# Smart servo motor for robot joints

## Who needs it and why
- A supplier to machine builders wants a ready-made joint drive for small robot arms, grippers and test rigs.
- Its customers bolt the servo into their own metal frames and chain several on one cable. They won't add a separate gearbox, sensor or controller.

## What it must do
- Carry 1 kg on a 100 mm lever (0.98 N m) continuously, and give 2.94 N m at stall for 2 s.
- Reach 124 rpm unloaded at 24 V, with endless rotation either way.
- Take stall torque through a crank of 20 mm radius pulling at mid-hexagon, plus 10 N of side load at the shaft tip.
- Free play at the shaft: 0.5° at most.
- Read the shaft's own angle in steps of 0.1° or finer, without homing.
- Report current, voltage and temperature, and protect itself from overload.

## What it fits
- Frame: four M3 screws on 48 × 10 mm. The shaft lies on the long centre line, 14 mm from the nearer pair.
- Horns: 5 mm hexagon socket, 3.5 mm deep, held by a central M3 screw.
- Cable: RS485 and supply on four-way plugs of 2.5 mm pitch, in and out, 3 A in all. The supply is 16.8 to 25.2 V.

## Limits
- Size: 60 × 32 × 52 mm, shaft included. Mass: 120 g.
- Surroundings: -40 to 60 °C, dry and sheltered.
- An emergency stop cuts the supply; the joint may then sag.

## Business
- 1,500 a year.
- An upper-middle product: strength and precision come before the lowest price, but cost still counts.
- Made by a small precision machining and gear shop. There is no budget for moulds or casting dies, and bores are held in position to 0.025 mm.

# The design

## From a hanging kilogram to forces inside

The hanging kilogram sets the heat: 0.98 N m for hours. Strength is set by 2.94 N m at stall. Through a 20 mm crank that torque is also a side force of 2.94 / 0.02 = 147 N on the shaft.

The frame sets the length. The hole pairs are 48 mm apart and an M3 head is 5.5 mm across, which leaves 42.5 mm between heads. I make the body 40 × 28 mm, with ears that reach 54 mm.

## A fast motor and 241:1

A brushed motor needs simpler electronics, but its brushes wear and its heat arises in the rotor, far from the case. I choose a brushless motor with Hall sensors, 17 mm across and 20 mm long: 30,000 rpm, 6 mN m rated, 17 mN m peak.

The speed asks for 30,000 / 124 = 242:1. A single worm stage of that ratio would pass less than half the power, and 6 mN m × 241 × 0.5 = 0.72 N m is too little. Four spur stages of 8:44, 15:46, 10:51 and 15:42 teeth give 240.9:1. They must pass 68% at rated torque and 72% at stall, or about 92% a stage.

## Folding the train between the screw heads

The centre distances are 7.8, 9.15, 9.15 and 11.4 mm. Laid out in a line, with the radii of motor and output wheel at the ends, the train would take 54.6 mm. So it folds back. The first and third gears turn on one 3 mm pin, and the second turns on an arbor beside it. Motor and output are then only 19.2 mm apart.

The arbor's lower bush has to stand above the motor pinion. The second wheel is therefore a bell, which passes round that bush's boss and lifts its pinion to the upper level.

A hob cannot run out between a pinion and a larger wheel that sits against it. So the first three wheels are made separately, and each slides on its pinion's turned-down teeth, which centre and drive it; retaining compound takes up the 0.02 mm of play. The gears are 16MnCr5, hobbed and case-hardened, with ground bores or journals. The motor pinion is 42CrMo4 at 42 HRC, because its thin rim is pressed on the motor shaft.

The output mesh carries 2.94 / 0.0084 = 350 N at stall. I estimate 1,900 MPa on its flanks and 2,200 MPa in the third stage, where about 2,400 MPa is bearable for short stalls.

## Play against binding

Tight meshes would cut the free play, but the meshes must not jam at -40 °C. In the last stage the centres can come closer by 0.025 mm from bore positions, 0.008 mm from aluminium shrinking more than steel, and 0.01 mm from run-out. That costs 0.043 × 2 tan 20° = 0.031 mm of the 0.04 mm backlash. I keep the 0.04 mm and take the last three wheels slightly down at the tips, so that they clear their pinions' root fillets.

## A shaft that takes a crank

Wheel, journals and hexagon are one piece, so no joint has to carry 2.94 N m. At the hexagon, round the M3 thread, torsion is 2,940 / 21.4 mm³ = 137 MPa.

Two 6 × 13 × 3.5 mm ball bearings stand 15.3 mm apart between centres. The upper one gets 186 N from the mesh, 147 × 21.65 / 15.3 = 208 N from the crank and 15 N from the tip load. That makes 409 N of its static 440 N.

Reading the motor's angle would need homing and would miss the gear play. A magnet on the shaft's inner end faces a sensor chip on the control board instead, with 16,384 counts a turn.

## Three cases cut from solid

The gear deck needs work from both faces: gears in front, motor and boards behind. That makes a middle case, closed by a top case with the ears and a rear cover. Moulding or die casting would need tools that 1,500 a year won't pay for. All three are milled from 6061-T6 and black anodised, with pockets open along the shaft direction and rounded inner corners that an end mill can cut.

The middle case's spigot enters the top case by 3 mm. It is 0.8 mm in, and lines the two up, before the pin reaches its upper bush. Lips at both seams and a 0.1 mm gap round the shaft keep the grease in; a dry place needs no seals.

## Heat, boards and wires beside the motor

Rated torque makes an estimated 7 W of heat. Without its ears the case has about 76 cm², so at 15 W/m²K it would run about 60 K above the air. The heat has to go into the customer's frame. Heat paste fills the 0.1 mm round the motor, and a silicone pad leads the bridge's heat into a ledge of the middle case.

One board can't hold everything in the 17 × 24.6 mm beside the motor, so two are stacked 7 mm apart and joined by an eight-pin header. The rear one carries both bus sockets, the supply protection and the transceiver. The front one carries sensor, processor and motor bridge. Three phase wires and five Hall wires loop round the motor to plugs on the front board. Nothing passes through a turning part. Since the joint may sag when power is cut, there is no brake.

## Building it and opening it again

Bushes and bearings are pressed in first. The motor, with its pinion on, goes in from behind and is screwed down from the deck. Its leads are plugged into the control board outside the case; then the boards go in, held by standoffs and screws. From the front follow pin, first gear, shim, second gear, output shaft and third gear, all greased, and then the top case. The rear cover closes the back. Four M2 × 25 screws from behind clamp all three cases. For service, the same four screws open both ends.

## Verdict on each target

- **Rated torque, continuous:** missed at the hot end. The servo stops holding at 70 °C on the board, so at 60 °C the load must be lower. In cooler air it needs the metal frame; to be tested. For full load at 60 °C this limit must rise; how far, with what board parts and what guard on the hotter case, and whether the motor bears that heat at its full 6 mN m, has to be tested.
- **Stall torque, 2 s:** to be tested; it depends on 72% through the gears, and on third-stage flanks at an estimated 2,200 of 2,400 MPa. At the lowest supply, 16.8 V, a small miss is likely: the motor then needs about 24 V × 1.6 A / 2.2 A = 17.5 V. The faster winding that the speed asks for lowers this; whether far enough has to be worked out.
- **Speed and endless rotation:** rotation is met, with no stop. The speed is to be tested, but a miss is likely: 30,000 / 240.9 = 124.5 rpm leaves almost nothing for gear drag or a slow motor. The motor must be wound for more speed, by what the measured drag asks, and its current grows in step. Beyond 7%, the 2.2 A at stall passes the bridge's 2.35 A cut-off, and bridge and phase plug must be stronger too. At rated torque expect about 70 rpm: 14.4 W goes in, 7 W is heat, and 7.4 W / 0.98 N m is 7.6 rad/s.
- **Crank and side load:** met, 409 N of 440 N. This margin is thin: a bearing of the same size with a lower static rating won't do, and a pull more than about 3 mm further out overloads this one.
- **Free play:** missed, about 0.8° against 0.5° even with true centres. The teeth alone give 0.46°, and pin, journals and bearings an estimated 0.35°. Closer meshes could bind, so a thin second wheel, sprung against the output wheel, must take up the last mesh's 0.27°; that still leaves 0.54°, and centres 0.035 mm too wide, from bores and run-out, add 0.07° in the third mesh. So pin, journals and bearings must also lose at least 0.11° of their play. Whether their fits allow that, and the wheel's cost in drag, height and bearing load, has to be worked out. The sensor sees the true shaft angle, but the load can still rock.
- **Angle steps:** met, 360 / 16,384 = 0.022°, absolute within a turn.
- **Reports and overload protection:** a shunt for current and a thermistor are provided for on the control board; to be tested. The voltage reading isn't in the model yet: the processor needs a divider on the 24 V rail. There is no brake, so if heat simply cut the torque, the kilogram would drop. The controller must therefore warn over the bus at 65 °C on the board, or at nine tenths of the heat that the winding may take. At 70 °C, or at the winding's limit, it must stop holding and only brake, so that the arm sinks at 5 rpm at most; as noted in the model, the torque still just goes off. Half a turn down then takes about 6 s, and the kilogram moves at about 50 mm/s. Gear friction helps to brake, so the motor needs less torque than for lifting; the winding's limit must still leave room for those 6 s.
- **Frame and horn:** met. Four 3.3 mm holes on 48 × 10 mm, the shaft 14 mm from the nearer pair, and a hexagon 3.8 mm long with an M3 thread.
- **Cable and supply:** two four-pin sockets at 2.5 mm pitch, 3 A in all. At rated load 2.4 A is left to pass on. Data and the supply range are to be tested.
- **Size:** met, 54 × 28 × 45.8 mm.
- **Mass:** about 106 g by estimate, under 120 g; to be weighed.
- **-40 to 60 °C:** the last mesh keeps 0.009 mm of backlash in the cold. Cold grease is to be tested.
- **Tooling:** met, no moulds or casting dies.
- **Cost:** not costed. Four hardened gear stages and three milled cases will weigh heavily in it.

The changes still open, for heat, speed, free play, voltage reading and slow lowering, aren't in the model that follows. They hold up its release, because your targets need them. So does the test of the slow lowering, because a falling arm can hurt someone.

design.py (build123d, millimetres) builds the pieces and their assembly, and ends with product, the parts list, where each made piece names the folder of its shop programs. Its other words: bodies: what moves as one, the first standing still; joins: how the copies of a body hold; joints: a tree, each at 0 in the pose drawn; couples: gears, screws, belts and cables; cables: drawn only; order: each copy with the way it comes from, and how far; show: about six seconds of the product at work; stands: false if it is held, hung or bolted down; mounted: what a wall, door or bench holds; yearly: how many are made in a year; spec: the ratings, loads, sizes and flows of such a product; drives: what moves each axis; tools: tool points with their payload; tolerances: datums, sizes and fits that matter, by piece. Part 1 of 2:

FILE: design.py
"""Brushless RS485 bus servo, 24 V, 2.94 N m, with a hexagon shaft.

Servo frame: X along the case toward the output, Y across it, Z along the shaft from the rear face.
"""
import math
from collections import namedtuple

from build123d import *


# ---- Case, outside
LENGTH, WIDTH, HEIGHT, CORNER = 40, 28, 45.8, 2
EAR_SPAN, EAR_WIDTH, EAR_CORNER, EAR_ROOT = 54, 16, 2, 3.5
MOUNT_PITCH, MOUNT_HOLE = (48, 10), 3.3  # the hole pattern of a standard-size servo, drilled for M3
PAD_SIZE, PAD_CORNER, BOSS_D = (38, 19), 1.5, 13.5
Z_SHOULDER, Z_PAD, Z_BOSS, Z_EAR_FACE = 39, 40, 41.5, 34
EAR_THICK = 3
Z_SEAM, Z_FRONT_SEAM = 6, 23.5
EDGE, BOSS_EDGE, LEAD_IN = 0.2, 0.3, 0.3

# ---- Case, inside
GEAR_POCKET, BOARD_POCKET = (1.2, 25.3), (1.4, 24.2)  # wall, and the x + y at which the corners are cut off
FLOOR, POCKET_R, CUTTER_R, RIB_WIDTH = 1, 2.5, 2.1, 7.4
LIP_HEIGHT, LIP_WALL, SKIRT, LIP_PLAY, COVER_PLAY = 1, 0.8, 0.7, 0.03, 0.06
Z_LAND = Z_SEAM + LIP_HEIGHT  # the rear cover seats here
SEAM_GAP = 0.1
Z_CEILING, Z_DECK, Z_RECESS, Z_CAVITY = 35.8, 25.5, 24, 19.5
Z_LIP = Z_DECK + LIP_HEIGHT  # deck and lip enter the top case, and clock it, before pin and arbor meet their bushes
SCREW_PITCH, CASE_SCREW, SHORT_SCREW = (34.2, 22.2), 25, 4
M2, M2_CLEAR, M2_HEAD_SEAT, M2_THREAD = 2, 2.2, 4.1, 5
Z_SCREW_HEAD = 2.5
Z_SOCKET_FLOOR, X_FLOOR_STEP = 2.2, 6.3  # the rear cover is thicker round its windows

# ---- Gear train, 241 : 1
# Each pinion's teeth are thinned a little, and its wheel's by the rest of the backlash; the last three wheels are topped to clear their pinions' root fillets.
Gear = namedtuple("Gear", "module teeth shift thinning topping", defaults=[0])
PRESSURE_ANGLE, FEW_TEETH, TIP_CUT = 20, 12, 0.05  # a small pinion's tips are shortened for each tooth that it lacks, in modules
STAGES = [(Gear(module, small, shift, thinning), Gear(module, large, -shift, round(backlash - thinning, 3), topping))
          for module, small, large, shift, thinning, backlash, topping in [
              (0.3, 8, 44, 0.6, 0.02, 0.1, 0), (0.3, 15, 46, 0.5, 0.02, 0.05, 0.025),
              (0.3, 10, 51, 0.5, 0.025, 0.05, 0.025), (0.4, 15, 42, 0.4, 0.02, 0.04, 0.015)]]
(MOTOR_PINION, WHEEL_1), (PINION_1, WHEEL_2), (PINION_2, WHEEL_3), (PINION_3, OUTPUT_WHEEL) = STAGES
CENTRES = [small.module * (small.teeth + large.teeth) / 2 for small, large in STAGES]
RATIOS = [large.teeth / small.teeth for small, large in STAGES]
X_OUTPUT = 10
X_CENTRE = X_OUTPUT - CENTRES[3]
X_SECOND = X_CENTRE - CENTRES[2]
X_MOTOR = X_CENTRE - CENTRES[0]
GEAR_GAP, END_PLAY, GEAR_EDGE = 0.35, 0.15, 0.1
# The first and third gears run in ground bores on the centre pin; the second is cut on an arbor that runs in bronze.
PIN_D, GEAR_BORE, CENTRE_PIN = 3, 3.01, 15.8
JOURNAL_D, JOURNAL_LENGTH, THRUST_D, THRUST_LENGTH = 1.97, 2.2, 2.5, 0.25
# The pin bushes are reamed over size, and close to a push fit on the pin as they are pressed in.
# The arbor bushes close as they are pressed in; the journals are ground small enough to run in them after that.
Bush = namedtuple("Bush", "bore seat length press")
PIN_BUSH, ARBOR_BUSH, BUSH_PROUD = Bush(PIN_D + 0.02, 5, 2.3, 0.025), Bush(2, 3, 2.4, 0.02), 0.3
SHIM_BORE, SHIM_D, SHIM, SHIM_PLAY = 3.05, 4, 0.2, 0.05  # the shim stays inside the first pinion's roots
WHEEL_1_WIDTH, WHEEL_2_WIDTH, WHEEL_3_WIDTH, OUTPUT_WIDTH = 1.2, 1.4, 3, 4.5
Z_GEAR_1 = Z_RECESS + BUSH_PROUD
Z_WHEEL_2 = Z_GEAR_1 + WHEEL_1_WIDTH + GEAR_GAP
Z_SHIM = Z_WHEEL_2 + WHEEL_2_WIDTH + 0.1
Z_GEAR_3 = Z_SHIM + SHIM
Z_OUTPUT_WHEEL = Z_GEAR_3 + 0.1
Z_WHEEL_3 = Z_OUTPUT_WHEEL + OUTPUT_WIDTH + GEAR_GAP
Z_GEAR_TOP = Z_WHEEL_3 + WHEEL_3_WIDTH
Z_TOP_BUSH, Z_LOW_BUSH = Z_GEAR_TOP + END_PLAY - SHIM_PLAY, Z_GEAR_1 - PIN_BUSH.length
ARBOR_BOSS_D, Z_ARBOR_BOSS = 6, 29.5
Z_LOW_ARBOR_BUSH, Z_TOP_ARBOR_BUSH = Z_ARBOR_BOSS - ARBOR_BUSH.length, Z_GEAR_TOP + THRUST_LENGTH + END_PLAY
Z_PINION_2, Z_BELL_TOP = Z_ARBOR_BOSS + THRUST_LENGTH, Z_WHEEL_3 - GEAR_GAP
BELL_D, BELL_HOLLOW, BELL_WEB = 8.4, 6.8, 2.2
# Each wheel slides on the turned-down teeth of its pinion, up to their shoulder: this spline centres and drives it.
Hub = namedtuple("Hub", "spline pilot")
HUB_1, HUB_2, HUB_3, SPLINE_PLAY = Hub(4.9, 4.4), Hub(3.4, 2.9), Hub(6.5, 5.8), 0.02
SPLINE_MOUTH = 0.15  # the wheel's countersink reaches past its grooves, to clear the turned radius at the shoulder
PINION_1_LENGTH = Z_SHIM - SHIM_PLAY - Z_GEAR_1
PINION_2_LENGTH, PINION_3_LENGTH = Z_GEAR_TOP - Z_PINION_2, Z_GEAR_TOP - Z_GEAR_3
BELL_HEIGHT, BELL_SEAT = Z_BELL_TOP - Z_WHEEL_2, Z_BELL_TOP - Z_PINION_2
RECESS_D, X_RECESS_STEP = 14, -5.5

# ---- Output shaft
SHAFT_D, HEX_FLATS, Z_HEX, SHAFT_HOLE, SHAFT_ANGLE = 6, 5, 42, 6.2, -6
M3, M3_THREAD = 3, 6  # for the horn screw
COLLAR_D, COLLAR_FILLET, SPIGOT_D, SPIGOT_LENGTH, SPIGOT_PLAY = 6.8, 0.5, 4, 1.2, 0.03
BEARING_D, BEARING_WIDTH, BEARING_LIP, BEARING_WALL = 13, 3.5, 11.6, 1.5  # 618/6, 6 x 13 x 3.5
BEARING_SEAT, SHAFT_JOURNAL = BEARING_D - 0.005, SHAFT_D - 0.006
Z_LOW_BEARING, Z_TOP_BEARING, SHAFT_FLOAT = Z_RECESS - BEARING_WIDTH, Z_CEILING, 0.1
Z_SPIGOT, Z_COLLAR = Z_LOW_BEARING - 0.1, Z_TOP_BEARING - SHAFT_FLOAT
MAGNET_D, MAGNET_THICK, CARRIER_D, CARRIER_LENGTH, GLUE_GAP = 5, 2, 5.9, 3.3, 0.1
Z_MAGNET = Z_SPIGOT - CARRIER_LENGTH

# ---- Motor
MOTOR_D, MOTOR_LENGTH, Z_MOTOR = 17, 20, 21.5
MOTOR_PILOT, PILOT_PLAY, MOTOR_PILOT_HEIGHT, MOTOR_HOLES, MOTOR_THREAD = 6, 0.01, 1, 12, 3.2
# The knurl is four narrow ridges, which bite into the hard pinion without stretching its rim; it is drawn round, over their crests
MOTOR_SHAFT, MOTOR_SEAT, KNURL, ROTOR_D, ROTOR_LENGTH = 1.5, 1, 0.06, 9, 13
MOTOR_POCKET, MOTOR_WALL, PINION_POCKET = 17.2, 0.9, 3.8  # heat paste fills the gap round the motor
MOTOR_PINION_LENGTH, Z_MOTOR_PINION, Z_POCKET_ROOF = 2.3, 23.5, 26.2
Z_MOTOR_SCREW = Z_MOTOR + 1.6
Z_LEADS, LEAD_SWEEP = 2.3, 11  # where the leads leave the rear cap, and how far from the motor's axis they loop

# ---- Boards
BOARD, BOARD_PLAY, X_BOARD_EDGE, STANDOFF = 1, 0.3, 1.3, 7
STANDOFF_FLATS, STANDOFF_STUD, STANDOFF_THREAD = 3, 4, 4.5
SOCKET_HEIGHT, SOCKET_SUNK = 6, 0.3
Z_BUS_BOARD = SOCKET_HEIGHT + SOCKET_SUNK
Z_CONTROL_BOARD = Z_BUS_BOARD + BOARD + STANDOFF
Z_POST = Z_CONTROL_BOARD + BOARD
POSTS, POST_D = [(10.3, 9.55), (10.3, -9.55)], 4.4
X_SOCKETS, SOCKET_SIZE, SOCKET_PITCH, SOCKET_OFFSET, SOCKET_HOLE = (9.7, 15.2), (3.8, 12.5), 2.5, 0.3, 0.95  # JST EH, 4 pins
WINDOW_PLAY, WINDOW_R, RELIEF_D, RELIEF_INSET = 0.35, 1.6, 1.8, 0.7  # drilled reliefs clear the sockets' square corners
WINDOW_SIZE = [size + 2 * WINDOW_PLAY for size in SOCKET_SIZE]
LINK_AT, LINK_PITCH, LINK_ROWS, LINK_HOLE, LINK_TAIL = (3.9, 2.1), 1.27, 4, 0.7, 2.3  # 1.27 mm header, 2 x 4
LINK_NETS = ["VM", "VM", "GND", "GND", "RX", "GND", "TX", "DE"]
PHASE_AT, HALL_AT, PLUG_PITCH, PLUG_GRIP = (4.6, 8.5), (4.6, -7.6), 1.2, 0.02  # Molex Pico-EZmate, 3 and 5 pins
X_HEAT_LEDGE, HEAT_PAD_SIZE, HEAT_PAD, HEAT_PAD_FITTED = 13.8, (4, 8), 1, 0.8
X_HEAT_PAD = X_HEAT_LEDGE + HEAT_PAD_SIZE[0] / 2 + 0.1
FILM, FILM_PLAY = 0.125, 0.4

UP = (Align.CENTER, Align.CENTER, Align.MIN)
DOWN = (Align.CENTER, Align.CENTER, Align.MAX)
CASE_SCREWS = [(sx * SCREW_PITCH[0] / 2, sy * SCREW_PITCH[1] / 2) for sx, sy in [(1, 1), (-1, 1), (-1, -1), (1, -1)]]
MOUNT_HOLES = [(sx * MOUNT_PITCH[0] / 2, sy * MOUNT_PITCH[1] / 2) for sx, sy in [(1, 1), (-1, 1), (-1, -1), (1, -1)]]
MOTOR_SCREWS = [(X_MOTOR, side * MOTOR_HOLES / 2) for side in (1, -1)]
WINDOW_RELIEFS = [(x + sx * (WINDOW_SIZE[0] / 2 - RELIEF_INSET), sy * (WINDOW_SIZE[1] / 2 - RELIEF_INSET))
                  for x in X_SOCKETS for sx in (-1, 1) for sy in (-1, 1)]
TOP_BUSHES = [(X_CENTRE, Z_TOP_BUSH, PIN_BUSH), (X_SECOND, Z_TOP_ARBOR_BUSH, ARBOR_BUSH)]


def at_z(places, z):
    return [(x, y, z) for x, y in places]


def edges_at(part, z):
    """The edges that lie in the plane at height z."""
    return part.edges().filter_by(lambda e: all(abs((e @ t).Z - z) < 1e-4 for t in (0, 0.5, 1)))


def rims(part, z, diameter):
    """The full circles of one diameter at height z."""
    return edges_at(part, z).filter_by(GeomType.CIRCLE).filter_by(lambda e: e.is_closed and abs(2 * e.radius - diameter) < 1e-4)


def top_face_at(part, z):
    return part.faces().filter_by(Plane.XY).filter_by(lambda f: abs(f.center().Z - z) < 1e-4).sort_by(SortBy.AREA)[-1]


# ---- Outlines
def body_outline(inset=0, corner=None):
    with BuildSketch() as outline:
        RectangleRounded(LENGTH - 2 * inset, WIDTH - 2 * inset, corner or CORNER - inset)
    return outline.sketch


def ear_outline():
    with BuildSketch() as outline:
        add(body_outline())
        RectangleRounded(EAR_SPAN, EAR_WIDTH, EAR_CORNER)
        roots = outline.vertices().filter_by(lambda v: abs(abs(v.X) - LENGTH / 2) + abs(abs(v.Y) - EAR_WIDTH / 2) < 1e-4)
        fillet(roots, EAR_ROOT)
    return outline.sketch


def pad_outline():
    with BuildSketch() as outline:
        RectangleRounded(*PAD_SIZE, PAD_CORNER)
    return outline.sketch


def pocket_outline(pocket, inset=0):
    """The eight-sided pocket between the four case screws."""
    wall, corner_cut = pocket
    x, y, cut = LENGTH / 2 - wall - inset, WIDTH / 2 - wall - inset, corner_cut - inset * math.sqrt(2)
    half = [(x, cut - x), (cut - y, y), (y - cut, y), (-x, cut - x)]
    with BuildSketch() as outline:
        Polygon(*half, *[(-u, -v) for u, v in half], align=None)
        fillet(outline.vertices(), POCKET_R - inset)
    return outline.sketch


def ceiling_outline(side):
    """One of the two hollows beside the rib that carries the bearing and the bushes."""
    with BuildSketch() as outline:
        add(pocket_outline(GEAR_POCKET, 0.2))
        with Locations((0, side * (RIB_WIDTH - WIDTH) / 2)):
            Rectangle(LENGTH, WIDTH, mode=Mode.SUBTRACT)
        with Locations((X_OUTPUT, 0)):
            Circle(BEARING_D / 2 + BEARING_WALL, mode=Mode.SUBTRACT)
        offset(amount=-CUTTER_R)
        offset(amount=CUTTER_R)
    return outline.sketch


def cavity_outline(posts=False, ledge=False):
    """The board cavity beside the motor wall; further in, the board posts and the heat ledge stand in it."""
    with BuildSketch() as outline:
        add(pocket_outline(BOARD_POCKET))
        with Locations((X_MOTOR, 0)):
            Circle(MOTOR_POCKET / 2 + MOTOR_WALL, mode=Mode.SUBTRACT)
            Rectangle(LENGTH, 2 * WIDTH, align=(Align.MAX, Align.CENTER), mode=Mode.SUBTRACT)
        for x, y in POSTS if posts else []:
            with Locations((x + LENGTH / 2 - POST_D / 2, math.copysign(abs(y) + WIDTH / 2 - POST_D / 2, y))):
                RectangleRounded(LENGTH, WIDTH, POST_D / 2, mode=Mode.SUBTRACT)
        if ledge:
            with Locations((X_HEAT_LEDGE, 0)):
                Rectangle(LENGTH, WIDTH, align=(Align.MIN, Align.CENTER), mode=Mode.SUBTRACT)
        offset(amount=-CUTTER_R)  # what a round cutter reaches
        offset(amount=CUTTER_R)
    return outline.sketch


def arbor_boss_outline():
    """The boss for the second gear's arbor, shaved on one side to clear the first wheel."""
    with BuildSketch() as outline:
        with Locations((X_SECOND, 0)):
            Circle(ARBOR_BOSS_D / 2)
        with Locations((X_CENTRE, 0)):
            Circle(RECESS_D / 2, mode=Mode.SUBTRACT)
    return outline.sketch


def recess_outline():
    """The lower part of the deck: round the first wheel, and from there to the output end."""
    with BuildSketch() as outline:
        add(pocket_outline(GEAR_POCKET, LIP_WALL))
        with Locations((X_RECESS_STEP, 0)):
            Rectangle(LENGTH, WIDTH, align=(Align.MAX, Align.CENTER), mode=Mode.SUBTRACT)
        fillet(outline.vertices().group_by(Axis.X)[0], CUTTER_R)
        with Locations((X_CENTRE, 0)):
            Circle(RECESS_D / 2)
    return outline.sketch


def window_outline():
    with BuildSketch() as outline:
        RectangleRounded(*WINDOW_SIZE, WINDOW_R)
    return outline.sketch


def board_outline():
    with BuildSketch() as outline:
        add(pocket_outline(BOARD_POCKET, BOARD_PLAY))
        with Locations((X_BOARD_EDGE, 0)):
            Rectangle(LENGTH, WIDTH, align=(Align.MAX, Align.CENTER), mode=Mode.SUBTRACT)
        fillet(outline.vertices().group_by(Axis.X)[0], 0.5)
    return outline.sketch


def heat_pad_outline():
    with BuildSketch() as outline:
        RectangleRounded(*HEAT_PAD_SIZE, 0.5)
    return outline.sketch


def motor_bay_outline(inset=0):
    """The deeper part of the rear cover, behind the motor."""
    with BuildSketch() as outline:
        add(pocket_outline(BOARD_POCKET, inset))
        with Locations((X_FLOOR_STEP - inset, 0)):
            Rectangle(LENGTH, WIDTH, align=(Align.MIN, Align.CENTER), mode=Mode.SUBTRACT)
        fillet(outline.vertices().group_by(Axis.X)[-1], POCKET_R - inset)
    return outline.sketch


def hexagon_outline():
    with BuildSketch() as outline:
        RegularPolygon(HEX_FLATS / 2, 6, major_radius=False)
    return outline.sketch


def link_pins():
    return [(LINK_AT[0] + (column - 0.5) * LINK_PITCH, LINK_AT[1] + ((LINK_ROWS - 1) / 2 - row) * LINK_PITCH)
            for row in range(LINK_ROWS) for column in (0, 1)]


def socket_pins(x):
    return [(x + SOCKET_OFFSET, (k - 1.5) * SOCKET_PITCH) for k in range(4)]


# ---- Teeth
def tip_d(gear):
    return gear.module * (gear.teeth + 2 + 2 * gear.shift - 2 * TIP_CUT * max(0, FEW_TEETH - gear.teeth)) - 2 * gear.topping


def root_d(gear):
    return gear.module * (gear.teeth - 2.5 + 2 * gear.shift)


def half_tooth(gear, radius):
    """Half the angle of an involute tooth at a radius."""
    alpha, pitch_r = math.radians(PRESSURE_ANGLE), gear.module * gear.teeth / 2
    thickness = gear.module * (math.pi / 2 + 2 * gear.shift * math.tan(alpha)) - gear.thinning
    involute = lambda a: math.tan(a) - a
    return thickness / (2 * pitch_r) + involute(alpha) - involute(math.acos(min(1, pitch_r * math.cos(alpha) / radius)))


def teeth_outline(gear, outer=None, inner=None):
    """A spur gear's section with a tooth on +X and rounded roots; outer and inner cut it to a spline."""
    tip, root = (outer or tip_d(gear)) / 2, (inner or root_d(gear)) / 2
    base = gear.module * gear.teeth / 2 * math.cos(math.radians(PRESSURE_ANGLE))
    foot = root if inner else max(base, root + 0.55 * gear.module)
    flank, pitch = [foot, foot + 0.4 * (tip - foot), tip], 2 * math.pi / gear.teeth
    polar = lambda r, a: (r * math.cos(a), r * math.sin(a))
    half = lambda r: half_tooth(gear, r)
    with BuildSketch() as outline:
        with BuildLine():
            for middle in (k * pitch for k in range(gear.teeth)):
                for side in (-1, 1):
                    ThreePointArc(*[polar(r, middle + side * half(r)) for r in flank])
                ThreePointArc(*[polar(tip, middle + side * half(tip)) for side in (-1, 0, 1)])
                ThreePointArc(polar(foot, middle + half(foot)), polar(root, middle + pitch / 2),
                              polar(foot, middle + pitch - half(foot)))
        make_face()
    return outline.sketch


def spline_hole(pinion, hub):
    return teeth_outline(pinion._replace(thinning=pinion.thinning - SPLINE_PLAY), hub.spline, hub.pilot)


def meshed(gear, angle, mate, toward):
    """The angle at which mate, lying in the direction toward, meshes with gear at angle."""
    return toward + 180 + (180 - gear.teeth * (angle - toward)) / mate.teeth


# ---- Cases
def make_top_case():
    with BuildPart() as case:
        with BuildSketch(Plane.XY.offset(Z_EAR_FACE)):
            add(ear_outline())
        extrude(amount=-EAR_THICK)
        chamfer(edges_at(case, Z_EAR_FACE), EDGE)
        with Locations(*at_z(MOUNT_HOLES, Z_EAR_FACE)):
            Hole(MOUNT_HOLE / 2)
        with BuildSketch(Plane.XY.offset(Z_FRONT_SEAM)):
            add(body_outline())
        extrude(amount=Z_SHOULDER - Z_FRONT_SEAM)
        chamfer(edges_at(case, Z_SHOULDER) + edges_at(case, Z_FRONT_SEAM), EDGE)
        with BuildSketch(Plane.XY.offset(Z_SHOULDER)):
            add(pad_outline())
        extrude(amount=Z_PAD - Z_SHOULDER)
        chamfer(edges_at(case, Z_PAD), EDGE)
        with Locations((X_OUTPUT, 0, Z_PAD)):
            Cylinder(BOSS_D / 2, Z_BOSS - Z_PAD, align=UP)
        chamfer(edges_at(case, Z_BOSS), BOSS_EDGE)
        # Gear pocket, bearing seat with its relief, bush seats and tapped corners
        with BuildSketch(Plane.XY.offset(Z_FRONT_SEAM)):
            add(pocket_outline(GEAR_POCKET))
        extrude(amount=Z_CEILING - Z_FRONT_SEAM, mode=Mode.SUBTRACT)
        chamfer(top_face_at(case, Z_FRONT_SEAM).inner_wires()[0].edges(), EDGE)
        with BuildSketch(Plane.XY.offset(Z_CEILING)):
            add([ceiling_outline(side) for side in (1, -1)])
        extrude(amount=Z_SHOULDER - FLOOR - Z_CEILING, mode=Mode.SUBTRACT)
        with Locations((X_OUTPUT, 0, Z_CEILING)):
            Cylinder(BEARING_SEAT / 2, BEARING_WIDTH, align=UP, mode=Mode.SUBTRACT)
            Cylinder(BEARING_LIP / 2, BEARING_WIDTH + 0.2, align=UP, mode=Mode.SUBTRACT)
            Cylinder(SHAFT_HOLE / 2, Z_BOSS - Z_CEILING, align=UP, mode=Mode.SUBTRACT)
        chamfer(rims(case, Z_CEILING, BEARING_SEAT), LEAD_IN)
        for x, z, bush in TOP_BUSHES:
            with Locations((x, 0, Z_CEILING)):
                Cylinder(bush.seat / 2, z + bush.length - Z_CEILING, align=UP, mode=Mode.SUBTRACT)
            chamfer(rims(case, Z_CEILING, bush.seat), LEAD_IN)
        with Locations(*at_z(CASE_SCREWS, Z_FRONT_SEAM)):
            Cylinder(M2 / 2, M2_THREAD, align=UP, mode=Mode.SUBTRACT)
    return case.part


def make_middle_case():
    """Motor pocket and board cavity behind, gear deck in front."""
    with BuildPart() as case:
        with BuildSketch(Plane.XY.offset(Z_SEAM)):
            add(body_outline())
        extrude(amount=Z_FRONT_SEAM - Z_SEAM)
        chamfer(edges_at(case, Z_SEAM) + edges_at(case, Z_FRONT_SEAM), EDGE)
        # Deck: spigot with its lip, recess for the first wheel, boss for the second gear
        with BuildSketch(Plane.XY.offset(Z_FRONT_SEAM)):
            add(pocket_outline(GEAR_POCKET, LIP_PLAY))
        extrude(amount=Z_LIP - Z_FRONT_SEAM)
        chamfer(edges_at(case, Z_LIP), LEAD_IN)
        with BuildSketch(Plane.XY.offset(Z_DECK)):
            add(pocket_outline(GEAR_POCKET, LIP_WALL))
        extrude(amount=LIP_HEIGHT, mode=Mode.SUBTRACT)
        with BuildSketch(Plane.XY.offset(Z_DECK)):
            add(arbor_boss_outline())
        extrude(amount=Z_ARBOR_BOSS - Z_DECK)
        with BuildSketch(Plane.XY.offset(Z_RECESS)):
            add(recess_outline())
        extrude(amount=Z_DECK - Z_RECESS, mode=Mode.SUBTRACT)
        # Rear: register for the cover, cavity in three levels, motor pocket
        with BuildSketch(Plane.XY.offset(Z_SEAM)):
            add(body_outline(SKIRT))
        extrude(amount=LIP_HEIGHT, mode=Mode.SUBTRACT)
        for outline, floor in cavity_levels():
            with BuildSketch(Plane.XY.offset(Z_LAND)):
                add(outline)
            extrude(amount=floor - Z_LAND, mode=Mode.SUBTRACT)
        with Locations((X_MOTOR, 0, Z_LAND)):
            Cylinder(MOTOR_POCKET / 2, Z_MOTOR - Z_LAND, align=UP, mode=Mode.SUBTRACT)
            Cylinder(MOTOR_PILOT / 2, Z_MOTOR + MOTOR_PILOT_HEIGHT + 0.2 - Z_LAND, align=UP, mode=Mode.SUBTRACT)
            Cylinder(PINION_POCKET / 2, Z_POCKET_ROOF - Z_LAND, align=UP, mode=Mode.SUBTRACT)
        # Seats
        with Locations((X_OUTPUT, 0, Z_RECESS)):
            Cylinder(BEARING_SEAT / 2, BEARING_WIDTH, align=DOWN, mode=Mode.SUBTRACT)
            Cylinder(BEARING_LIP / 2, Z_RECESS - Z_CAVITY + 0.2, align=DOWN, mode=Mode.SUBTRACT)
        with Locations((X_CENTRE, 0, Z_LOW_BUSH)):
            Cylinder(PIN_BUSH.seat / 2, Z_RECESS - Z_LOW_BUSH, align=UP, mode=Mode.SUBTRACT)
        with Locations((X_SECOND, 0, Z_LOW_ARBOR_BUSH)):
            Cylinder(ARBOR_BUSH.seat / 2, ARBOR_BUSH.length, align=UP, mode=Mode.SUBTRACT)
        chamfer(rims(case, Z_RECESS, BEARING_SEAT) + rims(case, Z_RECESS, PIN_BUSH.seat)
                + rims(case, Z_ARBOR_BOSS, ARBOR_BUSH.seat) + rims(case, Z_LAND, MOTOR_POCKET), LEAD_IN)
        # Screw holes
        with Locations(*at_z(MOTOR_SCREWS, Z_DECK)):
            CounterBoreHole(M2_CLEAR / 2, M2_HEAD_SEAT / 2, Z_DECK - Z_MOTOR_SCREW, Z_DECK - Z_MOTOR)
        with Locations(*at_z(CASE_SCREWS, Z_LAND)):
            Cylinder(M2_CLEAR / 2, Z_FRONT_SEAM - Z_LAND, align=UP, mode=Mode.SUBTRACT)
        with Locations(*at_z(POSTS, Z_POST)):
            Cylinder(M2 / 2, M2_THREAD, align=UP, mode=Mode.SUBTRACT)
    return case.part


def cavity_levels():
    return [(cavity_outline(), Z_POST),
            (cavity_outline(posts=True), Z_POST + HEAT_PAD_FITTED),
            (cavity_outline(posts=True, ledge=True), Z_CAVITY)]


def make_rear_cover():
    """A tray with a locating lip and two socket windows."""
    with BuildPart() as cover:
        with BuildSketch():
            add(body_outline())
        extrude(amount=Z_SEAM - SEAM_GAP)
        chamfer(edges_at(cover, 0), EDGE)
        with BuildSketch():
            add(body_outline(SKIRT + COVER_PLAY))
        extrude(amount=Z_LAND)
        chamfer(edges_at(cover, Z_LAND), EDGE)
        with BuildSketch(Plane.XY.offset(Z_SOCKET_FLOOR)):
            add(pocket_outline(BOARD_POCKET))
        extrude(amount=Z_LAND - Z_SOCKET_FLOOR, mode=Mode.SUBTRACT)
        with BuildSketch(Plane.XY.offset(FLOOR)):
            add(motor_bay_outline())
        extrude(amount=Z_SOCKET_FLOOR - FLOOR, mode=Mode.SUBTRACT)
        with BuildSketch():
            with Locations(*[(x, 0) for x in X_SOCKETS]):
                add(window_outline())
        extrude(amount=Z_SOCKET_FLOOR, mode=Mode.SUBTRACT)
        chamfer([edge for window in top_face_at(cover, Z_SOCKET_FLOOR).inner_wires() for edge in window.edges()], LEAD_IN)
        with Locations(*at_z(WINDOW_RELIEFS, 0)):
            Cylinder(RELIEF_D / 2, Z_SOCKET_FLOOR, align=UP, mode=Mode.SUBTRACT)
        with Locations(*at_z(CASE_SCREWS, 0)):
            Cylinder(M2_HEAD_SEAT / 2, Z_SCREW_HEAD, align=UP, mode=Mode.SUBTRACT)
            Cylinder(M2_CLEAR / 2, Z_LAND, align=UP, mode=Mode.SUBTRACT)
    return cover.part


# ---- Output shaft and gears
def shaft_profile():
    """Diameter and height of each corner of the turned shaft, from its inner end to its tip."""
    z_end, z_wheel_top = Z_SPIGOT - SPIGOT_LENGTH, Z_OUTPUT_WHEEL + OUTPUT_WIDTH
    spigot, hex_corners = SPIGOT_D - SPIGOT_PLAY, HEX_FLATS / math.cos(math.radians(30))
    return [(spigot - 2 * LEAD_IN, z_end), (spigot, z_end + LEAD_IN), (spigot, Z_SPIGOT),
            (SHAFT_JOURNAL - 2 * LEAD_IN, Z_SPIGOT), (SHAFT_JOURNAL, Z_SPIGOT + LEAD_IN), (SHAFT_JOURNAL, Z_RECESS),
            (COLLAR_D, Z_RECESS), (COLLAR_D, Z_OUTPUT_WHEEL), (tip_d(OUTPUT_WHEEL), Z_OUTPUT_WHEEL),
            (tip_d(OUTPUT_WHEEL), z_wheel_top), (COLLAR_D, z_wheel_top), (COLLAR_D, Z_COLLAR), (SHAFT_JOURNAL, Z_COLLAR),
            (SHAFT_JOURNAL, Z_HEX - LEAD_IN), (hex_corners, Z_HEX), (hex_corners, HEIGHT)]


def make_output_shaft():
    """Wheel, journals and hexagon in one piece."""
    profile = [(d / 2, z) for d, z in shaft_profile()[:-1]]
    with BuildPart() as shaft:
        with BuildSketch(Plane.XZ) as section:
            Polygon((0, profile[0][1]), *profile, (0, Z_HEX), align=None)
            at_collar = section.vertices().filter_by(lambda v: abs(v.X - COLLAR_D / 2) < 1e-4).sort_by(Axis.Y)
            fillet(at_collar[1:3], COLLAR_FILLET)
        revolve(axis=Axis.Z)
        with BuildSketch(Plane.XY.offset(Z_OUTPUT_WHEEL)):
            Circle(tip_d(OUTPUT_WHEEL))
            add(teeth_outline(OUTPUT_WHEEL), mode=Mode.SUBTRACT)
        extrude(amount=OUTPUT_WIDTH, mode=Mode.SUBTRACT)
        with BuildSketch(Plane.XY.offset(Z_HEX)):
            add(hexagon_outline())
        extrude(amount=HEIGHT - Z_HEX)
        chamfer(edges_at(shaft, HEIGHT), GEAR_EDGE)
        with Locations((0, 0, HEIGHT)):
            CounterSinkHole(M3 / 2, M3 / 2 + GEAR_EDGE, M3_THREAD, 90)
    return shaft.part


def stub_profile(hub, seat):
    """Diameter and distance from the pinion's end of each corner of its turned-down teeth."""
    d = hub.spline - SPLINE_PLAY
    return [(d - 2 * EDGE, 0), (d, EDGE), (d, seat)]


def arbor_end_profile():
    """Diameter and distance from the teeth of each corner of a journal and its thrust collar, from the tip inward."""
    tip = THRUST_LENGTH + JOURNAL_LENGTH
    return [(JOURNAL_D - 2 * LEAD_IN, tip), (JOURNAL_D, tip - LEAD_IN), (JOURNAL_D, THRUST_LENGTH), (THRUST_D, THRUST_LENGTH), (THRUST_D, 0)]


def pinion(gear, length, hub, seat, on_top=False):
    """A pinion with its teeth turned down where the wheel sits."""
    waste = [*stub_profile(hub, seat), (2 * tip_d(gear), seat), (2 * tip_d(gear), 0)]
    with BuildPart() as part:
        with BuildSketch():
            add(teeth_outline(gear))
        extrude(amount=length)
        with BuildSketch(Plane.XZ):
            Polygon(*[(d / 2, length - z if on_top else z) for d, z in waste], align=None)
        revolve(axis=Axis.Z, mode=Mode.SUBTRACT)
    return part.part


def bored_pinion(gear, length, hub, seat, on_top=False):
    """A pinion that runs on the centre pin."""
    with BuildPart() as part:
        add(pinion(gear, length, hub, seat, on_top))
        Hole(GEAR_BORE / 2)
        chamfer(rims(part, 0, GEAR_BORE) + rims(part, length, GEAR_BORE), GEAR_EDGE)
    return part.part


def spline_mouth(hub, z, from_top=True):
    """The countersink that leads a pinion into its wheel."""
    with BuildPart() as cone:
        with Locations(Location((0, 0, z), (180 if from_top else 0, 0, 0))):
            Cone(hub.spline / 2 + SPLINE_MOUTH, 0, hub.spline / 2 + SPLINE_MOUTH, align=UP)
    return cone.part


def wheel(gear, width, on_pinion, hub, from_top=True):
    """A flat wheel with a splined hole, countersunk on the side of the pinion's shoulder."""
    with BuildPart() as part:
        with BuildSketch():
            add(teeth_outline(gear))
            add(spline_hole(on_pinion, hub), mode=Mode.SUBTRACT)
        extrude(amount=width)
        add(spline_mouth(hub, width if from_top else 0, from_top), mode=Mode.SUBTRACT)
    return part.part


def make_first_pinion():
    return bored_pinion(PINION_1, PINION_1_LENGTH, HUB_1, WHEEL_1_WIDTH)


def make_second_pinion():
    """Solid, with a journal and a thrust collar at each end."""
    end = [(d / 2, z) for d, z in arbor_end_profile()]
    end = [(0, end[0][1]), *end, (0, 0)]
    with BuildPart() as part:
        add(pinion(PINION_2, PINION_2_LENGTH, HUB_2, BELL_SEAT))
        with BuildSketch(Plane.XZ):
            Polygon(*[(r, -z) for r, z in end], align=None)
            Polygon(*[(r, PINION_2_LENGTH + z) for r, z in end], align=None)
        revolve(axis=Axis.Z)
    return part.part


def make_third_pinion():
    return bored_pinion(PINION_3, PINION_3_LENGTH, HUB_3, WHEEL_3_WIDTH, on_top=True)


def make_first_wheel():
    return wheel(WHEEL_1, WHEEL_1_WIDTH, PINION_1, HUB_1)


def make_second_wheel():
    """A bell over the arbor's boss, which lifts its pinion to the top level."""
    with BuildPart() as part:
        with BuildSketch():
            add(teeth_outline(WHEEL_2))
        extrude(amount=WHEEL_2_WIDTH)
        Cylinder(BELL_D / 2, BELL_HEIGHT, align=UP)
        chamfer(edges_at(part, BELL_HEIGHT), LEAD_IN)
        Cylinder(BELL_HOLLOW / 2, BELL_HEIGHT - BELL_WEB, align=UP, mode=Mode.SUBTRACT)
        with BuildSketch():
            add(spline_hole(PINION_2, HUB_2))
        extrude(amount=BELL_HEIGHT, mode=Mode.SUBTRACT)
        add(spline_mouth(HUB_2, BELL_HEIGHT), mode=Mode.SUBTRACT)
    return part.part


def make_third_wheel():
    return wheel(WHEEL_3, WHEEL_3_WIDTH, PINION_3, HUB_3, from_top=False)


def make_motor_pinion():
    """Pressed on the motor's knurled shaft end."""
    with BuildPart() as part:
        with BuildSketch():
            add(teeth_outline(MOTOR_PINION))
            Circle(MOTOR_SEAT / 2, mode=Mode.SUBTRACT)
        extrude(amount=MOTOR_PINION_LENGTH)
        chamfer(rims(part, 0, MOTOR_SEAT), GEAR_EDGE)
    return part.part


def plain_bush(size):
    with BuildPart() as bush:
        Cylinder((size.seat + size.press) / 2, size.length, align=UP)
        chamfer(bush.edges().filter_by(GeomType.CIRCLE), GEAR_EDGE)
        Hole(size.bore / 2)
        chamfer(rims(bush, 0, size.bore) + rims(bush, size.length, size.bore), GEAR_EDGE)
    return bush.part


def make_pin_bush():
    return plain_bush(PIN_BUSH)


def make_arbor_bush():
    return plain_bush(ARBOR_BUSH)


def make_magnet_carrier():
    """A cup for the magnet, bonded on the shaft's inner spigot and slim enough to pass the bearing."""
    with BuildPart() as carrier:
        Cylinder(CARRIER_D / 2, CARRIER_LENGTH, align=UP)
        Hole(SPIGOT_D / 2)
        Cylinder((MAGNET_D + GLUE_GAP) / 2, MAGNET_THICK, align=UP, mode=Mode.SUBTRACT)
        chamfer(edges_at(carrier, 0) + edges_at(carrier, CARRIER_LENGTH), GEAR_EDGE)
    return carrier.part


# ---- Boards and soft pieces
def board(socket_rows):
    with BuildPart() as part:
        with BuildSketch():
            add(board_outline())
            with Locations(*POSTS):
                Circle(M2_CLEAR / 2, mode=Mode.SUBTRACT)
            with Locations(*link_pins()):
                Circle(LINK_HOLE / 2, mode=Mode.SUBTRACT)
            for x in socket_rows:
                with Locations(*socket_pins(x)):
                    Circle(SOCKET_HOLE / 2, mode=Mode.SUBTRACT)
        extrude(amount=BOARD)
    return part.part


def make_control_board():
    return board([])


def make_bus_board():
    return board(X_SOCKETS)


def make_thermal_pad():
    with BuildPart() as pad:
        with BuildSketch():
            add(heat_pad_outline())
        extrude(amount=HEAT_PAD)
    return pad.part


def make_insulating_film():
    with BuildPart() as film:
        with BuildSketch():
            add(motor_bay_outline(FILM_PLAY))
        extrude(amount=FILM)
    return film.part


# ---- Bought parts
def make_motor_stator():
    with BuildPart() as stator:
        Cylinder(MOTOR_D / 2, MOTOR_LENGTH, align=DOWN)
        chamfer(stator.edges().filter_by(GeomType.CIRCLE), LEAD_IN)
        Cylinder((MOTOR_PILOT - PILOT_PLAY) / 2, MOTOR_PILOT_HEIGHT, align=UP)
        chamfer(edges_at(stator, MOTOR_PILOT_HEIGHT), LEAD_IN)
        with Locations((0, 0, -MOTOR_LENGTH / 2)):
            Cylinder(ROTOR_D / 2 + 0.25, ROTOR_LENGTH + 0.2, mode=Mode.SUBTRACT)
        with Locations((0, 0, MOTOR_PILOT_HEIGHT)):
            Cylinder(MOTOR_SHAFT / 2 + 0.02, MOTOR_LENGTH, align=DOWN, mode=Mode.SUBTRACT)
        with GridLocations(0, MOTOR_HOLES, 1, 2):
            Cylinder(M2 / 2, MOTOR_THREAD, align=DOWN, mode=Mode.SUBTRACT)
    return stator.part


def make_motor_rotor():
    shoulder = Z_MOTOR_PINION - Z_MOTOR
    with BuildPart() as rotor:
        with Locations((0, 0, -MOTOR_LENGTH / 2)):
            Cylinder(ROTOR_D / 2, ROTOR_LENGTH)
        with Locations((0, 0, shoulder)):
            Cylinder(MOTOR_SHAFT / 2, shoulder + MOTOR_LENGTH - 1.5, align=DOWN)
            Cylinder((MOTOR_SEAT + KNURL) / 2, MOTOR_PINION_LENGTH, align=UP)
        chamfer(edges_at(rotor, shoulder + MOTOR_PINION_LENGTH), GEAR_EDGE)
    return rotor.part


def make_bearing_inner_ring():
    with BuildPart() as ring:
        Cylinder(4.1, BEARING_WIDTH, align=UP)
        Hole(SHAFT_D / 2)
        chamfer(rims(ring, 0, SHAFT_D) + rims(ring, BEARING_WIDTH, SHAFT_D), GEAR_EDGE)
    return ring.part


def make_bearing_outer_ring():
    with BuildPart() as ring:
        Cylinder(BEARING_D / 2, BEARING_WIDTH, align=UP)
        chamfer(ring.edges().filter_by(GeomType.CIRCLE), GEAR_EDGE)
        Hole(4.105)
        with Locations((0, 0, 0), (0, 0, BEARING_WIDTH)):
            Cylinder(5.5, 0.6, mode=Mode.SUBTRACT)  # balls and cage lie below the faces
    return ring.part


def make_centre_pin():
    with BuildPart() as pin:
        Cylinder(PIN_D / 2, CENTRE_PIN, align=UP)
        chamfer(pin.edges().filter_by(GeomType.CIRCLE), LEAD_IN)
    return pin.part


def make_thrust_shim():
    with BuildPart() as shim:
        Cylinder(SHIM_D / 2, SHIM, align=UP)
        Hole(SHIM_BORE / 2)
    return shim.part


def make_magnet():
    with BuildPart() as magnet:
        Cylinder(MAGNET_D / 2, MAGNET_THICK, align=UP)
        chamfer(magnet.edges().filter_by(GeomType.CIRCLE), 0.15)
    return magnet.part


def make_cap_screw(length):
    with BuildPart() as screw:
        Cylinder(1.9, 2, align=UP)
        Cylinder(M2 / 2, length, align=DOWN)
        chamfer(edges_at(screw, 2) + edges_at(screw, -length), EDGE)
        with BuildSketch(Plane.XY.offset(2)):
            RegularPolygon(0.75, 6, major_radius=False)
        extrude(amount=-1.1, mode=Mode.SUBTRACT)
    return screw.part


def make_standoff():
    with BuildPart() as standoff:
        with BuildSketch():
            RegularPolygon(STANDOFF_FLATS / 2, 6, major_radius=False)
        extrude(amount=STANDOFF)
        Cylinder(M2 / 2, STANDOFF_STUD, align=DOWN)
        with Locations((0, 0, STANDOFF)):
            Hole(M2 / 2, STANDOFF_THREAD)
    return standoff.part


def make_bus_socket():
    """Stands on z = 0 with its mouth toward -Z."""
    with BuildPart() as socket:
        Box(*SOCKET_SIZE, SOCKET_HEIGHT, align=DOWN)
        with Locations((0, 0, -1)):
            Box(SOCKET_SIZE[0] - 1, SOCKET_SIZE[1] - 1.2, SOCKET_HEIGHT, align=DOWN, mode=Mode.SUBTRACT)
        with Locations((-SOCKET_SIZE[0] / 2, 0, -2)):
            Box(1.2, 3 * SOCKET_PITCH + 1, SOCKET_HEIGHT, align=DOWN, mode=Mode.SUBTRACT)  # keyway
        with Locations(*at_z(socket_pins(0), 3.2)):
            Cylinder(0.32, 8.3, align=DOWN)
    return socket.part


def make_link_socket():
    with BuildPart() as socket:
        Box(3, LINK_ROWS * LINK_PITCH + 0.4, 4.4, align=DOWN)
        with GridLocations(LINK_PITCH, LINK_PITCH, 2, LINK_ROWS):
            Cylinder(0.22, LINK_TAIL, align=UP)
            with Locations((0, 0, -4.4)):
                Cylinder(0.22, 3.5, align=UP, mode=Mode.SUBTRACT)
    return socket.part


def make_link_header():
    with BuildPart() as header:
        Box(3.4, LINK_ROWS * LINK_PITCH, 1.5, align=UP)
        with GridLocations(LINK_PITCH, LINK_PITCH, 2, LINK_ROWS):
            with Locations((0, 0, -LINK_TAIL)):
                Cylinder(0.22, LINK_TAIL + 5.5, align=UP)
    return header.part


def make_motor_socket(pins):
    """A low tray on z = 0 that takes its plug from -Z; the wires leave toward -X."""
    with BuildPart() as socket:
        Box(4.5, (pins + 1.5) * PLUG_PITCH, 1.4, align=DOWN)
        with Locations((0, 0, -0.3)):
            Box(3.7, (pins + 0.5) * PLUG_PITCH, 1.4, align=DOWN, mode=Mode.SUBTRACT)
            with Locations((-2, 0, 0)):
                Box(1, (pins - 0.2) * PLUG_PITCH, 1.4, align=DOWN, mode=Mode.SUBTRACT)
    return socket.part


def make_motor_plug(pins):
    with BuildPart() as plug:
        with Locations((0, 0, -0.3)):
            Box(3.7, (pins + 0.5) * PLUG_PITCH + PLUG_GRIP, 1.25, align=DOWN)
            with Locations((-1.9, 0, 0)):
                Box(0.7, (pins - 0.2) * PLUG_PITCH, 1.25, align=DOWN)  # the nose keys it
    return plug.part


SERVO = Plane((0, 0, EAR_SPAN / 2), x_dir=(0, 0, 1), z_dir=(0, -1, 0))
FRONT, BACK = [0, -1, 0], [0, 1, 0]
ANGLE_3 = meshed(OUTPUT_WHEEL, SHAFT_ANGLE, PINION_3, 180)
ANGLE_2 = meshed(WHEEL_3, ANGLE_3, PINION_2, 180)
ANGLE_1 = meshed(WHEEL_2, ANGLE_2, PINION_1, 0)
ANGLE_MOTOR = meshed(WHEEL_1, ANGLE_1, MOTOR_PINION, 180)


def place(x=0, y=0, z=0, turn=0, flip=False):
    return SERVO.location * Location((x, y, z), (180 if flip else 0, 0, turn))


def point(x, y, z):
    return [round(v, 3) for v in SERVO.from_local_coords((x, y, z))]


def way(x, y, z):
    return [round(v, 3) for v in (SERVO.from_local_coords((x, y, z)) - SERVO.origin).normalized()]


def motor_wire(plug, pins, pin, d, colour):
    """One wire from the motor's rear cap, in a service loop round the motor and up the channel beside its wall, into its plug."""
    side, bend = math.copysign(1, plug[1]), 3.3 * d
    x_plug, y, z_plug = plug[0] - 2.25, plug[1] + side * (pin - (pins - 1) / 2) * PLUG_PITCH, Z_CONTROL_BOARD - 0.95
    z, foot, crest = Z_LEADS + pin * (d + 0.1), Vector(x_plug - bend, y), Vector(X_MOTOR, side * LEAD_SWEEP)
    turn = 2 * math.atan2(foot.Y - crest.Y, foot.X - crest.X)
    along = Vector(math.cos(turn), math.sin(turn))
    toe, y_cap = foot - along * bend, side * math.sqrt((MOTOR_D / 2) ** 2 - bend ** 2)
    route = [((X_MOTOR - bend, y_cap, z), (0, side, 0)), ((crest.X, crest.Y, z), (1, 0, 0)), ((toe.X, toe.Y, z), along),
             ((foot.X, y, z + bend), (0, 0, 1)), ((foot.X, y, z_plug - bend), (0, 0, 1)), ((x_plug, y, z_plug), (1, 0, 0))]
    return {"d": d, "finish": f"{colour} plastic", "through": [["case", point(*spot), way(*heading)] for spot, heading in route]}

if __name__ == "__main__":
    pin_bush, arbor_bush, standoff, socket = make_pin_bush(), make_arbor_bush(), make_standoff(), make_bus_socket()
    inner_ring, outer_ring = make_bearing_inner_ring(), make_bearing_outer_ring()
    case_screw, short_screw = make_cap_screw(CASE_SCREW), make_cap_screw(SHORT_SCREW)
    assembly = Compound(children=[
        place() * make_middle_case(),  # Middle case-1
        place() * make_top_case(),  # Top case-1
        place() * make_rear_cover(),  # Rear cover-1
        place(X_OUTPUT, turn=SHAFT_ANGLE) * make_output_shaft(),  # Output shaft-1
        *[place(X_OUTPUT, 0, z) * inner_ring for z in (Z_LOW_BEARING, Z_TOP_BEARING)],  # Bearing inner ring
        *[place(X_OUTPUT, 0, z) * outer_ring for z in (Z_LOW_BEARING, Z_TOP_BEARING)],  # Bearing outer ring
        place(X_OUTPUT, 0, Z_MAGNET) * make_magnet_carrier(),  # Magnet carrier-1
        place(X_OUTPUT, 0, Z_MAGNET) * make_magnet(),  # Encoder magnet-1
        *[place(X_CENTRE, 0, z) * pin_bush for z in (Z_LOW_BUSH, Z_TOP_BUSH)],  # Pin bush
        *[place(X_SECOND, 0, z) * arbor_bush for z in (Z_LOW_ARBOR_BUSH, Z_TOP_ARBOR_BUSH)],  # Arbor bush
        place(X_CENTRE, 0, Z_LOW_BUSH) * make_centre_pin(),  # Centre pin-1
        place(X_CENTRE, 0, Z_SHIM) * make_thrust_shim(),  # Thrust shim-1
        place(X_CENTRE, 0, Z_GEAR_1, ANGLE_1) * make_first_wheel(),  # First wheel-1
        place(X_CENTRE, 0, Z_GEAR_1, ANGLE_1) * make_first_pinion(),  # First pinion-1
        place(X_SECOND, 0, Z_WHEEL_2, ANGLE_2) * make_second_wheel(),  # Second wheel-1
        place(X_SECOND, 0, Z_PINION_2, ANGLE_2) * make_second_pinion(),  # Second pinion-1
        place(X_CENTRE, 0, Z_WHEEL_3, ANGLE_3) * make_third_wheel(),  # Third wheel-1
        place(X_CENTRE, 0, Z_GEAR_3, ANGLE_3) * make_third_pinion(),  # Third pinion-1
        place(X_MOTOR, 0, Z_MOTOR) * make_motor_stator(),  # Motor stator-1
        place(X_MOTOR, 0, Z_MOTOR) * make_motor_rotor(),  # Motor rotor-1
        place(X_MOTOR, 0, Z_MOTOR_PINION, ANGLE_MOTOR) * make_motor_pinion(),  # Motor pinion-1
        *[place(x, y, Z_MOTOR_SCREW) * short_screw for x, y in MOTOR_SCREWS],  # Motor screw
        place(X_HEAT_PAD, 0, Z_POST) * make_thermal_pad(),  # Thermal pad-1
        place(z=Z_CONTROL_BOARD) * make_control_board(),  # Control board-1
        place(*LINK_AT, Z_CONTROL_BOARD) * make_link_socket(),  # Link socket-1
        place(*PHASE_AT, Z_CONTROL_BOARD) * make_motor_socket(3),  # Phase socket-1
        place(*HALL_AT, Z_CONTROL_BOARD) * make_motor_socket(5),  # Hall socket-1
        place(*PHASE_AT, Z_CONTROL_BOARD) * make_motor_plug(3),  # Phase plug-1
        place(*HALL_AT, Z_CONTROL_BOARD) * make_motor_plug(5),  # Hall plug-1
        *[place(x, y, Z_CONTROL_BOARD, flip=True) * standoff for x, y in POSTS],  # Standoff
        place(z=Z_BUS_BOARD) * make_bus_board(),  # Bus board-1
        place(*LINK_AT, Z_BUS_BOARD + BOARD) * make_link_header(),  # Link header-1
        *[place(x, 0, Z_BUS_BOARD) * socket for x in X_SOCKETS],  # Bus socket
        *[place(x, y, Z_BUS_BOARD, flip=True) * short_screw for x, y in POSTS],  # Board screw
        place(z=FLOOR) * make_insulating_film(),  # Insulating film-1
        *[place(x, y, Z_SCREW_HEAD, flip=True) * case_screw for x, y in CASE_SCREWS],  # Case screw
    ])

CASE = {"material": "aluminium 6061-T6", "finish": "black anodised aluminium"}
GEAR_STEEL = {"material": "case-hardening steel 16MnCr5", "finish": "steel"}
MOTOR = "brushless motor 1720, 24 V, 30000 rpm, 6 mNm rated, 17 mNm peak, 3 Hall sensors, pilot 6 h7, shaft end knurled with four ridges"
BEARING = "ball bearing 618/6 open 6x13x3.5, class P5, clearance MC3, C0 440 N"
RATED, STALL, SPEED = 0.98, 2.94, 124 * 6  # N m, N m, degrees a second
X_BEARING_SHOULDER = X_OUTPUT + (BEARING_D + BEARING_LIP) / 4
R_COLLAR_FACE, R_THRUST_FACE = (SHAFT_D + COLLAR_D) / 4, (JOURNAL_D + THRUST_D) / 4


def thread(male, start, end):
    return {"male": male, "d": M2, "pitch": 0.4, "from": start, "to": end}


def hinge(name, body, x, z):
    return {"name": name, "type": "hinge", "on": "case", "moves": body, "at": point(x, 0, z), "axis": FRONT}


def seat(x, z, size="JS7"):
    return {"at": [x, 0, z], "size": size, "position": 0.025}


def level(x, z, place=0.02):
    """A shoulder, floor or end face that sets end play."""
    return {"at": [x, 0, z], "place": place}


def skin(d, z, size):
    return {"at": [d / 2, 0, z], "size": size}


def register(inset):
    """The four straight faces of the spigot, or of the pocket that takes it."""
    x, y, z = LENGTH / 2 - inset, WIDTH / 2 - inset, Z_FRONT_SEAM + LIP_HEIGHT
    return [{"at": [u, v, z], "place": 0.02} for u, v in [(x, 0), (-x, 0), (0, y), (0, -y)]]


def sleeve(bore, outside, length, *more, size="H6"):
    """A bush or bored pinion: it stands on one end and runs in its bore."""
    x = (bore + outside) / 4
    return {"datums": [[x, 0, 0], [bore / 2, 0, length / 2]], "features": [{"at": [0, 0, length / 2], "d": bore, "size": size}, level(x, length), *more]}


def put(*copies, side=FRONT, travel=25):
    return {"put": list(copies), "from": side, "travel": travel}


def group(name, first, *steps):
    return {"group": name, "steps": [{"put": [first]}, *steps]}


product = {
    "name": "Brushless bus servo, robot joint actuator, 24 V",
    "yearly": 1500,
    "pieces": {
        "Top case": {"folder": "top_case", **CASE},
        "Middle case": {"folder": "middle_case", **CASE},
        "Rear cover": {"folder": "rear_cover", **CASE},
        "Output shaft": {"folder": "output_shaft", **GEAR_STEEL, "finish": "nickel"},
        "First wheel": {"folder": "first_wheel", **GEAR_STEEL},
        "First pinion": {"folder": "first_pinion", **GEAR_STEEL},
        "Second wheel": {"folder": "second_wheel", **GEAR_STEEL},
        "Second pinion": {"folder": "second_pinion", **GEAR_STEEL},
        "Third wheel": {"folder": "third_wheel", **GEAR_STEEL},
        "Third pinion": {"folder": "third_pinion", **GEAR_STEEL},
        "Motor pinion": {"folder": "motor_pinion", "material": "alloy steel 42CrMo4", "finish": "steel"},
        "Pin bush": {"folder": "pin_bush", "material": "brass C360", "finish": "brass"},
        "Arbor bush": {"folder": "arbor_bush", "material": "phosphor bronze", "finish": "bronze"},
        "Magnet carrier": {"folder": "magnet_carrier", "material": "brass C360", "finish": "brass"},
        "Control board": {"folder": "control_board", "material": "FR4", "finish": "green plastic"},
        "Bus board": {"folder": "bus_board", "material": "FR4", "finish": "green plastic"},
        "Thermal pad": {"folder": "thermal_pad", "material": "silicone", "finish": "blue rubber"},  # a soft, ceramic-filled gap pad
        "Insulating film": {"folder": "insulating_film", "material": "PET", "finish": "white plastic"},
        "Motor stator": {"bought": MOTOR, "material": "steel", "finish": "nickel", "grams": 19,
                         "threads": [thread(False, [0, y, 0], [0, y, -MOTOR_THREAD]) for _, y in MOTOR_SCREWS]},
        "Motor rotor": {"bought": MOTOR, "material": "steel", "finish": "steel", "grams": 5},
        "Bearing inner ring": {"bought": BEARING, "material": "bearing steel", "finish": "steel", "grams": 0.65},
        "Bearing outer ring": {"bought": BEARING, "material": "bearing steel", "finish": "steel", "grams": 1.25},
        "Centre pin": {"bought": f"hardened and ground needle roller DIN 5402 {PIN_D}x{CENTRE_PIN}, sort 0/-2 um", "material": "bearing steel 100Cr6", "finish": "steel"},
        "Thrust shim": {"bought": f"shim washer {PIN_D}x{SHIM_D}x{SHIM}", "material": "spring steel", "finish": "steel"},
        "Encoder magnet": {"bought": "diametral encoder magnet 5x2, NdFeB N35SH", "material": "neodymium", "finish": "nickel", "grams": 0.3},
        "Case screw": {"bought": f"ISO4762 M2x{CASE_SCREW}", "finish": "blackened steel"},  # all screws take thread lock
        "Motor screw": {"bought": f"ISO4762 M2x{SHORT_SCREW}", "finish": "blackened steel"},
        "Board screw": {"bought": f"ISO4762 M2x{SHORT_SCREW}", "finish": "blackened steel"},
        "Standoff": {"bought": f"hexagon standoff M2x{STANDOFF}+{STANDOFF_STUD}, {STANDOFF_FLATS} across flats, male and female", "material": "brass", "finish": "brass",
                     "threads": [thread(True, [0, 0, 0], [0, 0, -STANDOFF_STUD]), thread(False, [0, 0, STANDOFF], [0, 0, STANDOFF - STANDOFF_THREAD])]},
        "Bus socket": {"bought": "JST B4B-EH-A socket, 4 pins, 2.5 mm, 3 A", "material": "PA6", "finish": "white plastic", "grams": 0.3},
        "Link socket": {"bought": "board socket 2x4, 1.27 mm, 1 A a pin", "material": "PA6", "finish": "black plastic", "grams": 0.2},
        "Link header": {"bought": "pin header 2x4, 1.27 mm, 1 A a pin", "material": "PA6", "finish": "black plastic", "grams": 0.2},
        "Phase socket": {"bought": "Molex Pico-EZmate socket 78171-0003, 2.5 A", "material": "PA6", "finish": "black plastic", "grams": 0.05},
        "Hall socket": {"bought": "Molex Pico-EZmate socket 78171-0005", "material": "PA6", "finish": "black plastic", "grams": 0.07},
        "Phase plug": {"bought": "Molex Pico-EZmate plug 78172-0003, 2.5 A", "material": "PA6", "finish": "white plastic", "grams": 0.05},
        "Hall plug": {"bought": "Molex Pico-EZmate plug 78172-0005", "material": "PA6", "finish": "white plastic", "grams": 0.07},
    },
    "bodies": {
        "case": ["Middle case-1"],
        "output": ["Output shaft-1", "Bearing inner ring-1", "Bearing inner ring-2", "Magnet carrier-1", "Encoder magnet-1"],
        "third gear": ["Third pinion-1", "Third wheel-1"],
        "second gear": ["Second pinion-1", "Second wheel-1"],
        "first gear": ["First pinion-1", "First wheel-1"],
        "rotor": ["Motor rotor-1", "Motor pinion-1"],
    },
    "joins": [
        *[[f"{n}-{k}", case, "press"] for n in ("Pin bush", "Arbor bush", "Bearing outer ring") for k, case in [(1, "Middle case-1"), (2, "Top case-1")]],
        # The spline carries the torque; retaining compound takes up its play
        *[[f"{n} wheel-1", f"{n} pinion-1", "glue"] for n in ("First", "Second", "Third")],
        ["Motor pinion-1", "Motor rotor-1", "press"],
        ["Magnet carrier-1", "Output shaft-1", "glue"], ["Encoder magnet-1", "Magnet carrier-1", "glue"],
        *[[f"{n} socket-1", "Control board-1", "solder"] for n in ("Link", "Phase", "Hall")],
        *[[n, "Bus board-1", "solder"] for n in ("Link header-1", "Bus socket-1", "Bus socket-2")],
        # The plugs are held by their sockets' friction locks, and come out again
        ["Phase plug-1", "Phase socket-1", "press"], ["Hall plug-1", "Hall socket-1", "press"],
        ["Insulating film-1", "Rear cover-1", "glue"], ["Thermal pad-1", "Middle case-1", "glue"],  # both are self-adhesive
    ],
    "joints": [
        hinge("output", "output", X_OUTPUT, Z_OUTPUT_WHEEL),
        hinge("third gear", "third gear", X_CENTRE, Z_WHEEL_3),
        hinge("second gear", "second gear", X_SECOND, Z_WHEEL_3),
        hinge("first gear", "first gear", X_CENTRE, Z_WHEEL_2),
        hinge("rotor", "rotor", X_MOTOR, Z_MOTOR),
    ],
    "couples": [
        {"follows": "third gear", "drive": "output", "ratio": -RATIOS[3], "between": ["Third pinion-1", "Output shaft-1"]},
        {"follows": "second gear", "drive": "third gear", "ratio": -RATIOS[2], "between": ["Second pinion-1", "Third wheel-1"]},
        {"follows": "first gear", "drive": "second gear", "ratio": -RATIOS[1], "between": ["First pinion-1", "Second wheel-1"]},
        {"follows": "rotor", "drive": "first gear", "ratio": -RATIOS[0], "between": ["Motor pinion-1", "First wheel-1"]},
    ],
    "drives": [{"joint": "output", "by": ["Motor stator-1", "Motor rotor-1"], "rated": RATED, "peak": STALL, "speed": SPEED, "brake": False}],
    # The 1 kg hangs on the user's horn, 100 mm from the axis; the servo is sold without one
    "tools": [{"on": "Output shaft-1", "at": point(X_OUTPUT, 0, HEIGHT), "payload_kg": 1}],
    # Rails. VBUS: 24 V from the robot's bus at either socket, 3 A in all: this servo's own current and what it passes on
    # (2.4 A beside its rated load). The feed of each chain is fused at 3 A.
    # VM: 24 V behind the 2.5 A fuse and the reverse-polarity switch, 0.6 A rated and 1.6 A at stall, over two link pins.
    # 3.3 V: a MAX15062 step-down (300 mA) on each board; 25 mA for processor, angle sensor, current amplifier and Hall sensors,
    # and 35 mA for the RS485 transceiver while it sends.
    # Motor: the DRV8313 bridge (2.5 A peak) with an enable for each phase, by three AWG 28 wires and the phase plug;
    # 0.9 A rated, 2.2 A at stall for 2 s. The shunt is read both ways to 3.2 A, and the bridge's comparator ends each pulse at 2.35 A.
    # It brakes by chopping high and low side together, so that the winding's current always passes the shunt.
    # Hall sensors: timer inputs of the STM32G031, by five AWG 32 wires and the Hall plug.
    # Angle sensor MT6701 and thermistor: on the control board itself. There is no brake, fan or stop button.
    # Heat: the rated torque needs a metal frame that takes 6 W; the torque goes off at 70 C, or when current and time say that the winding is hot.
    "cables": [
        *[motor_wire(PHASE_AT, 3, k, 0.8, colour) for k, colour in enumerate(["yellow", "green", "blue"])],
        *[motor_wire(HALL_AT, 5, k, 0.6, colour) for k, colour in enumerate(["grey", "orange", "white", "black", "red"])],
    ],
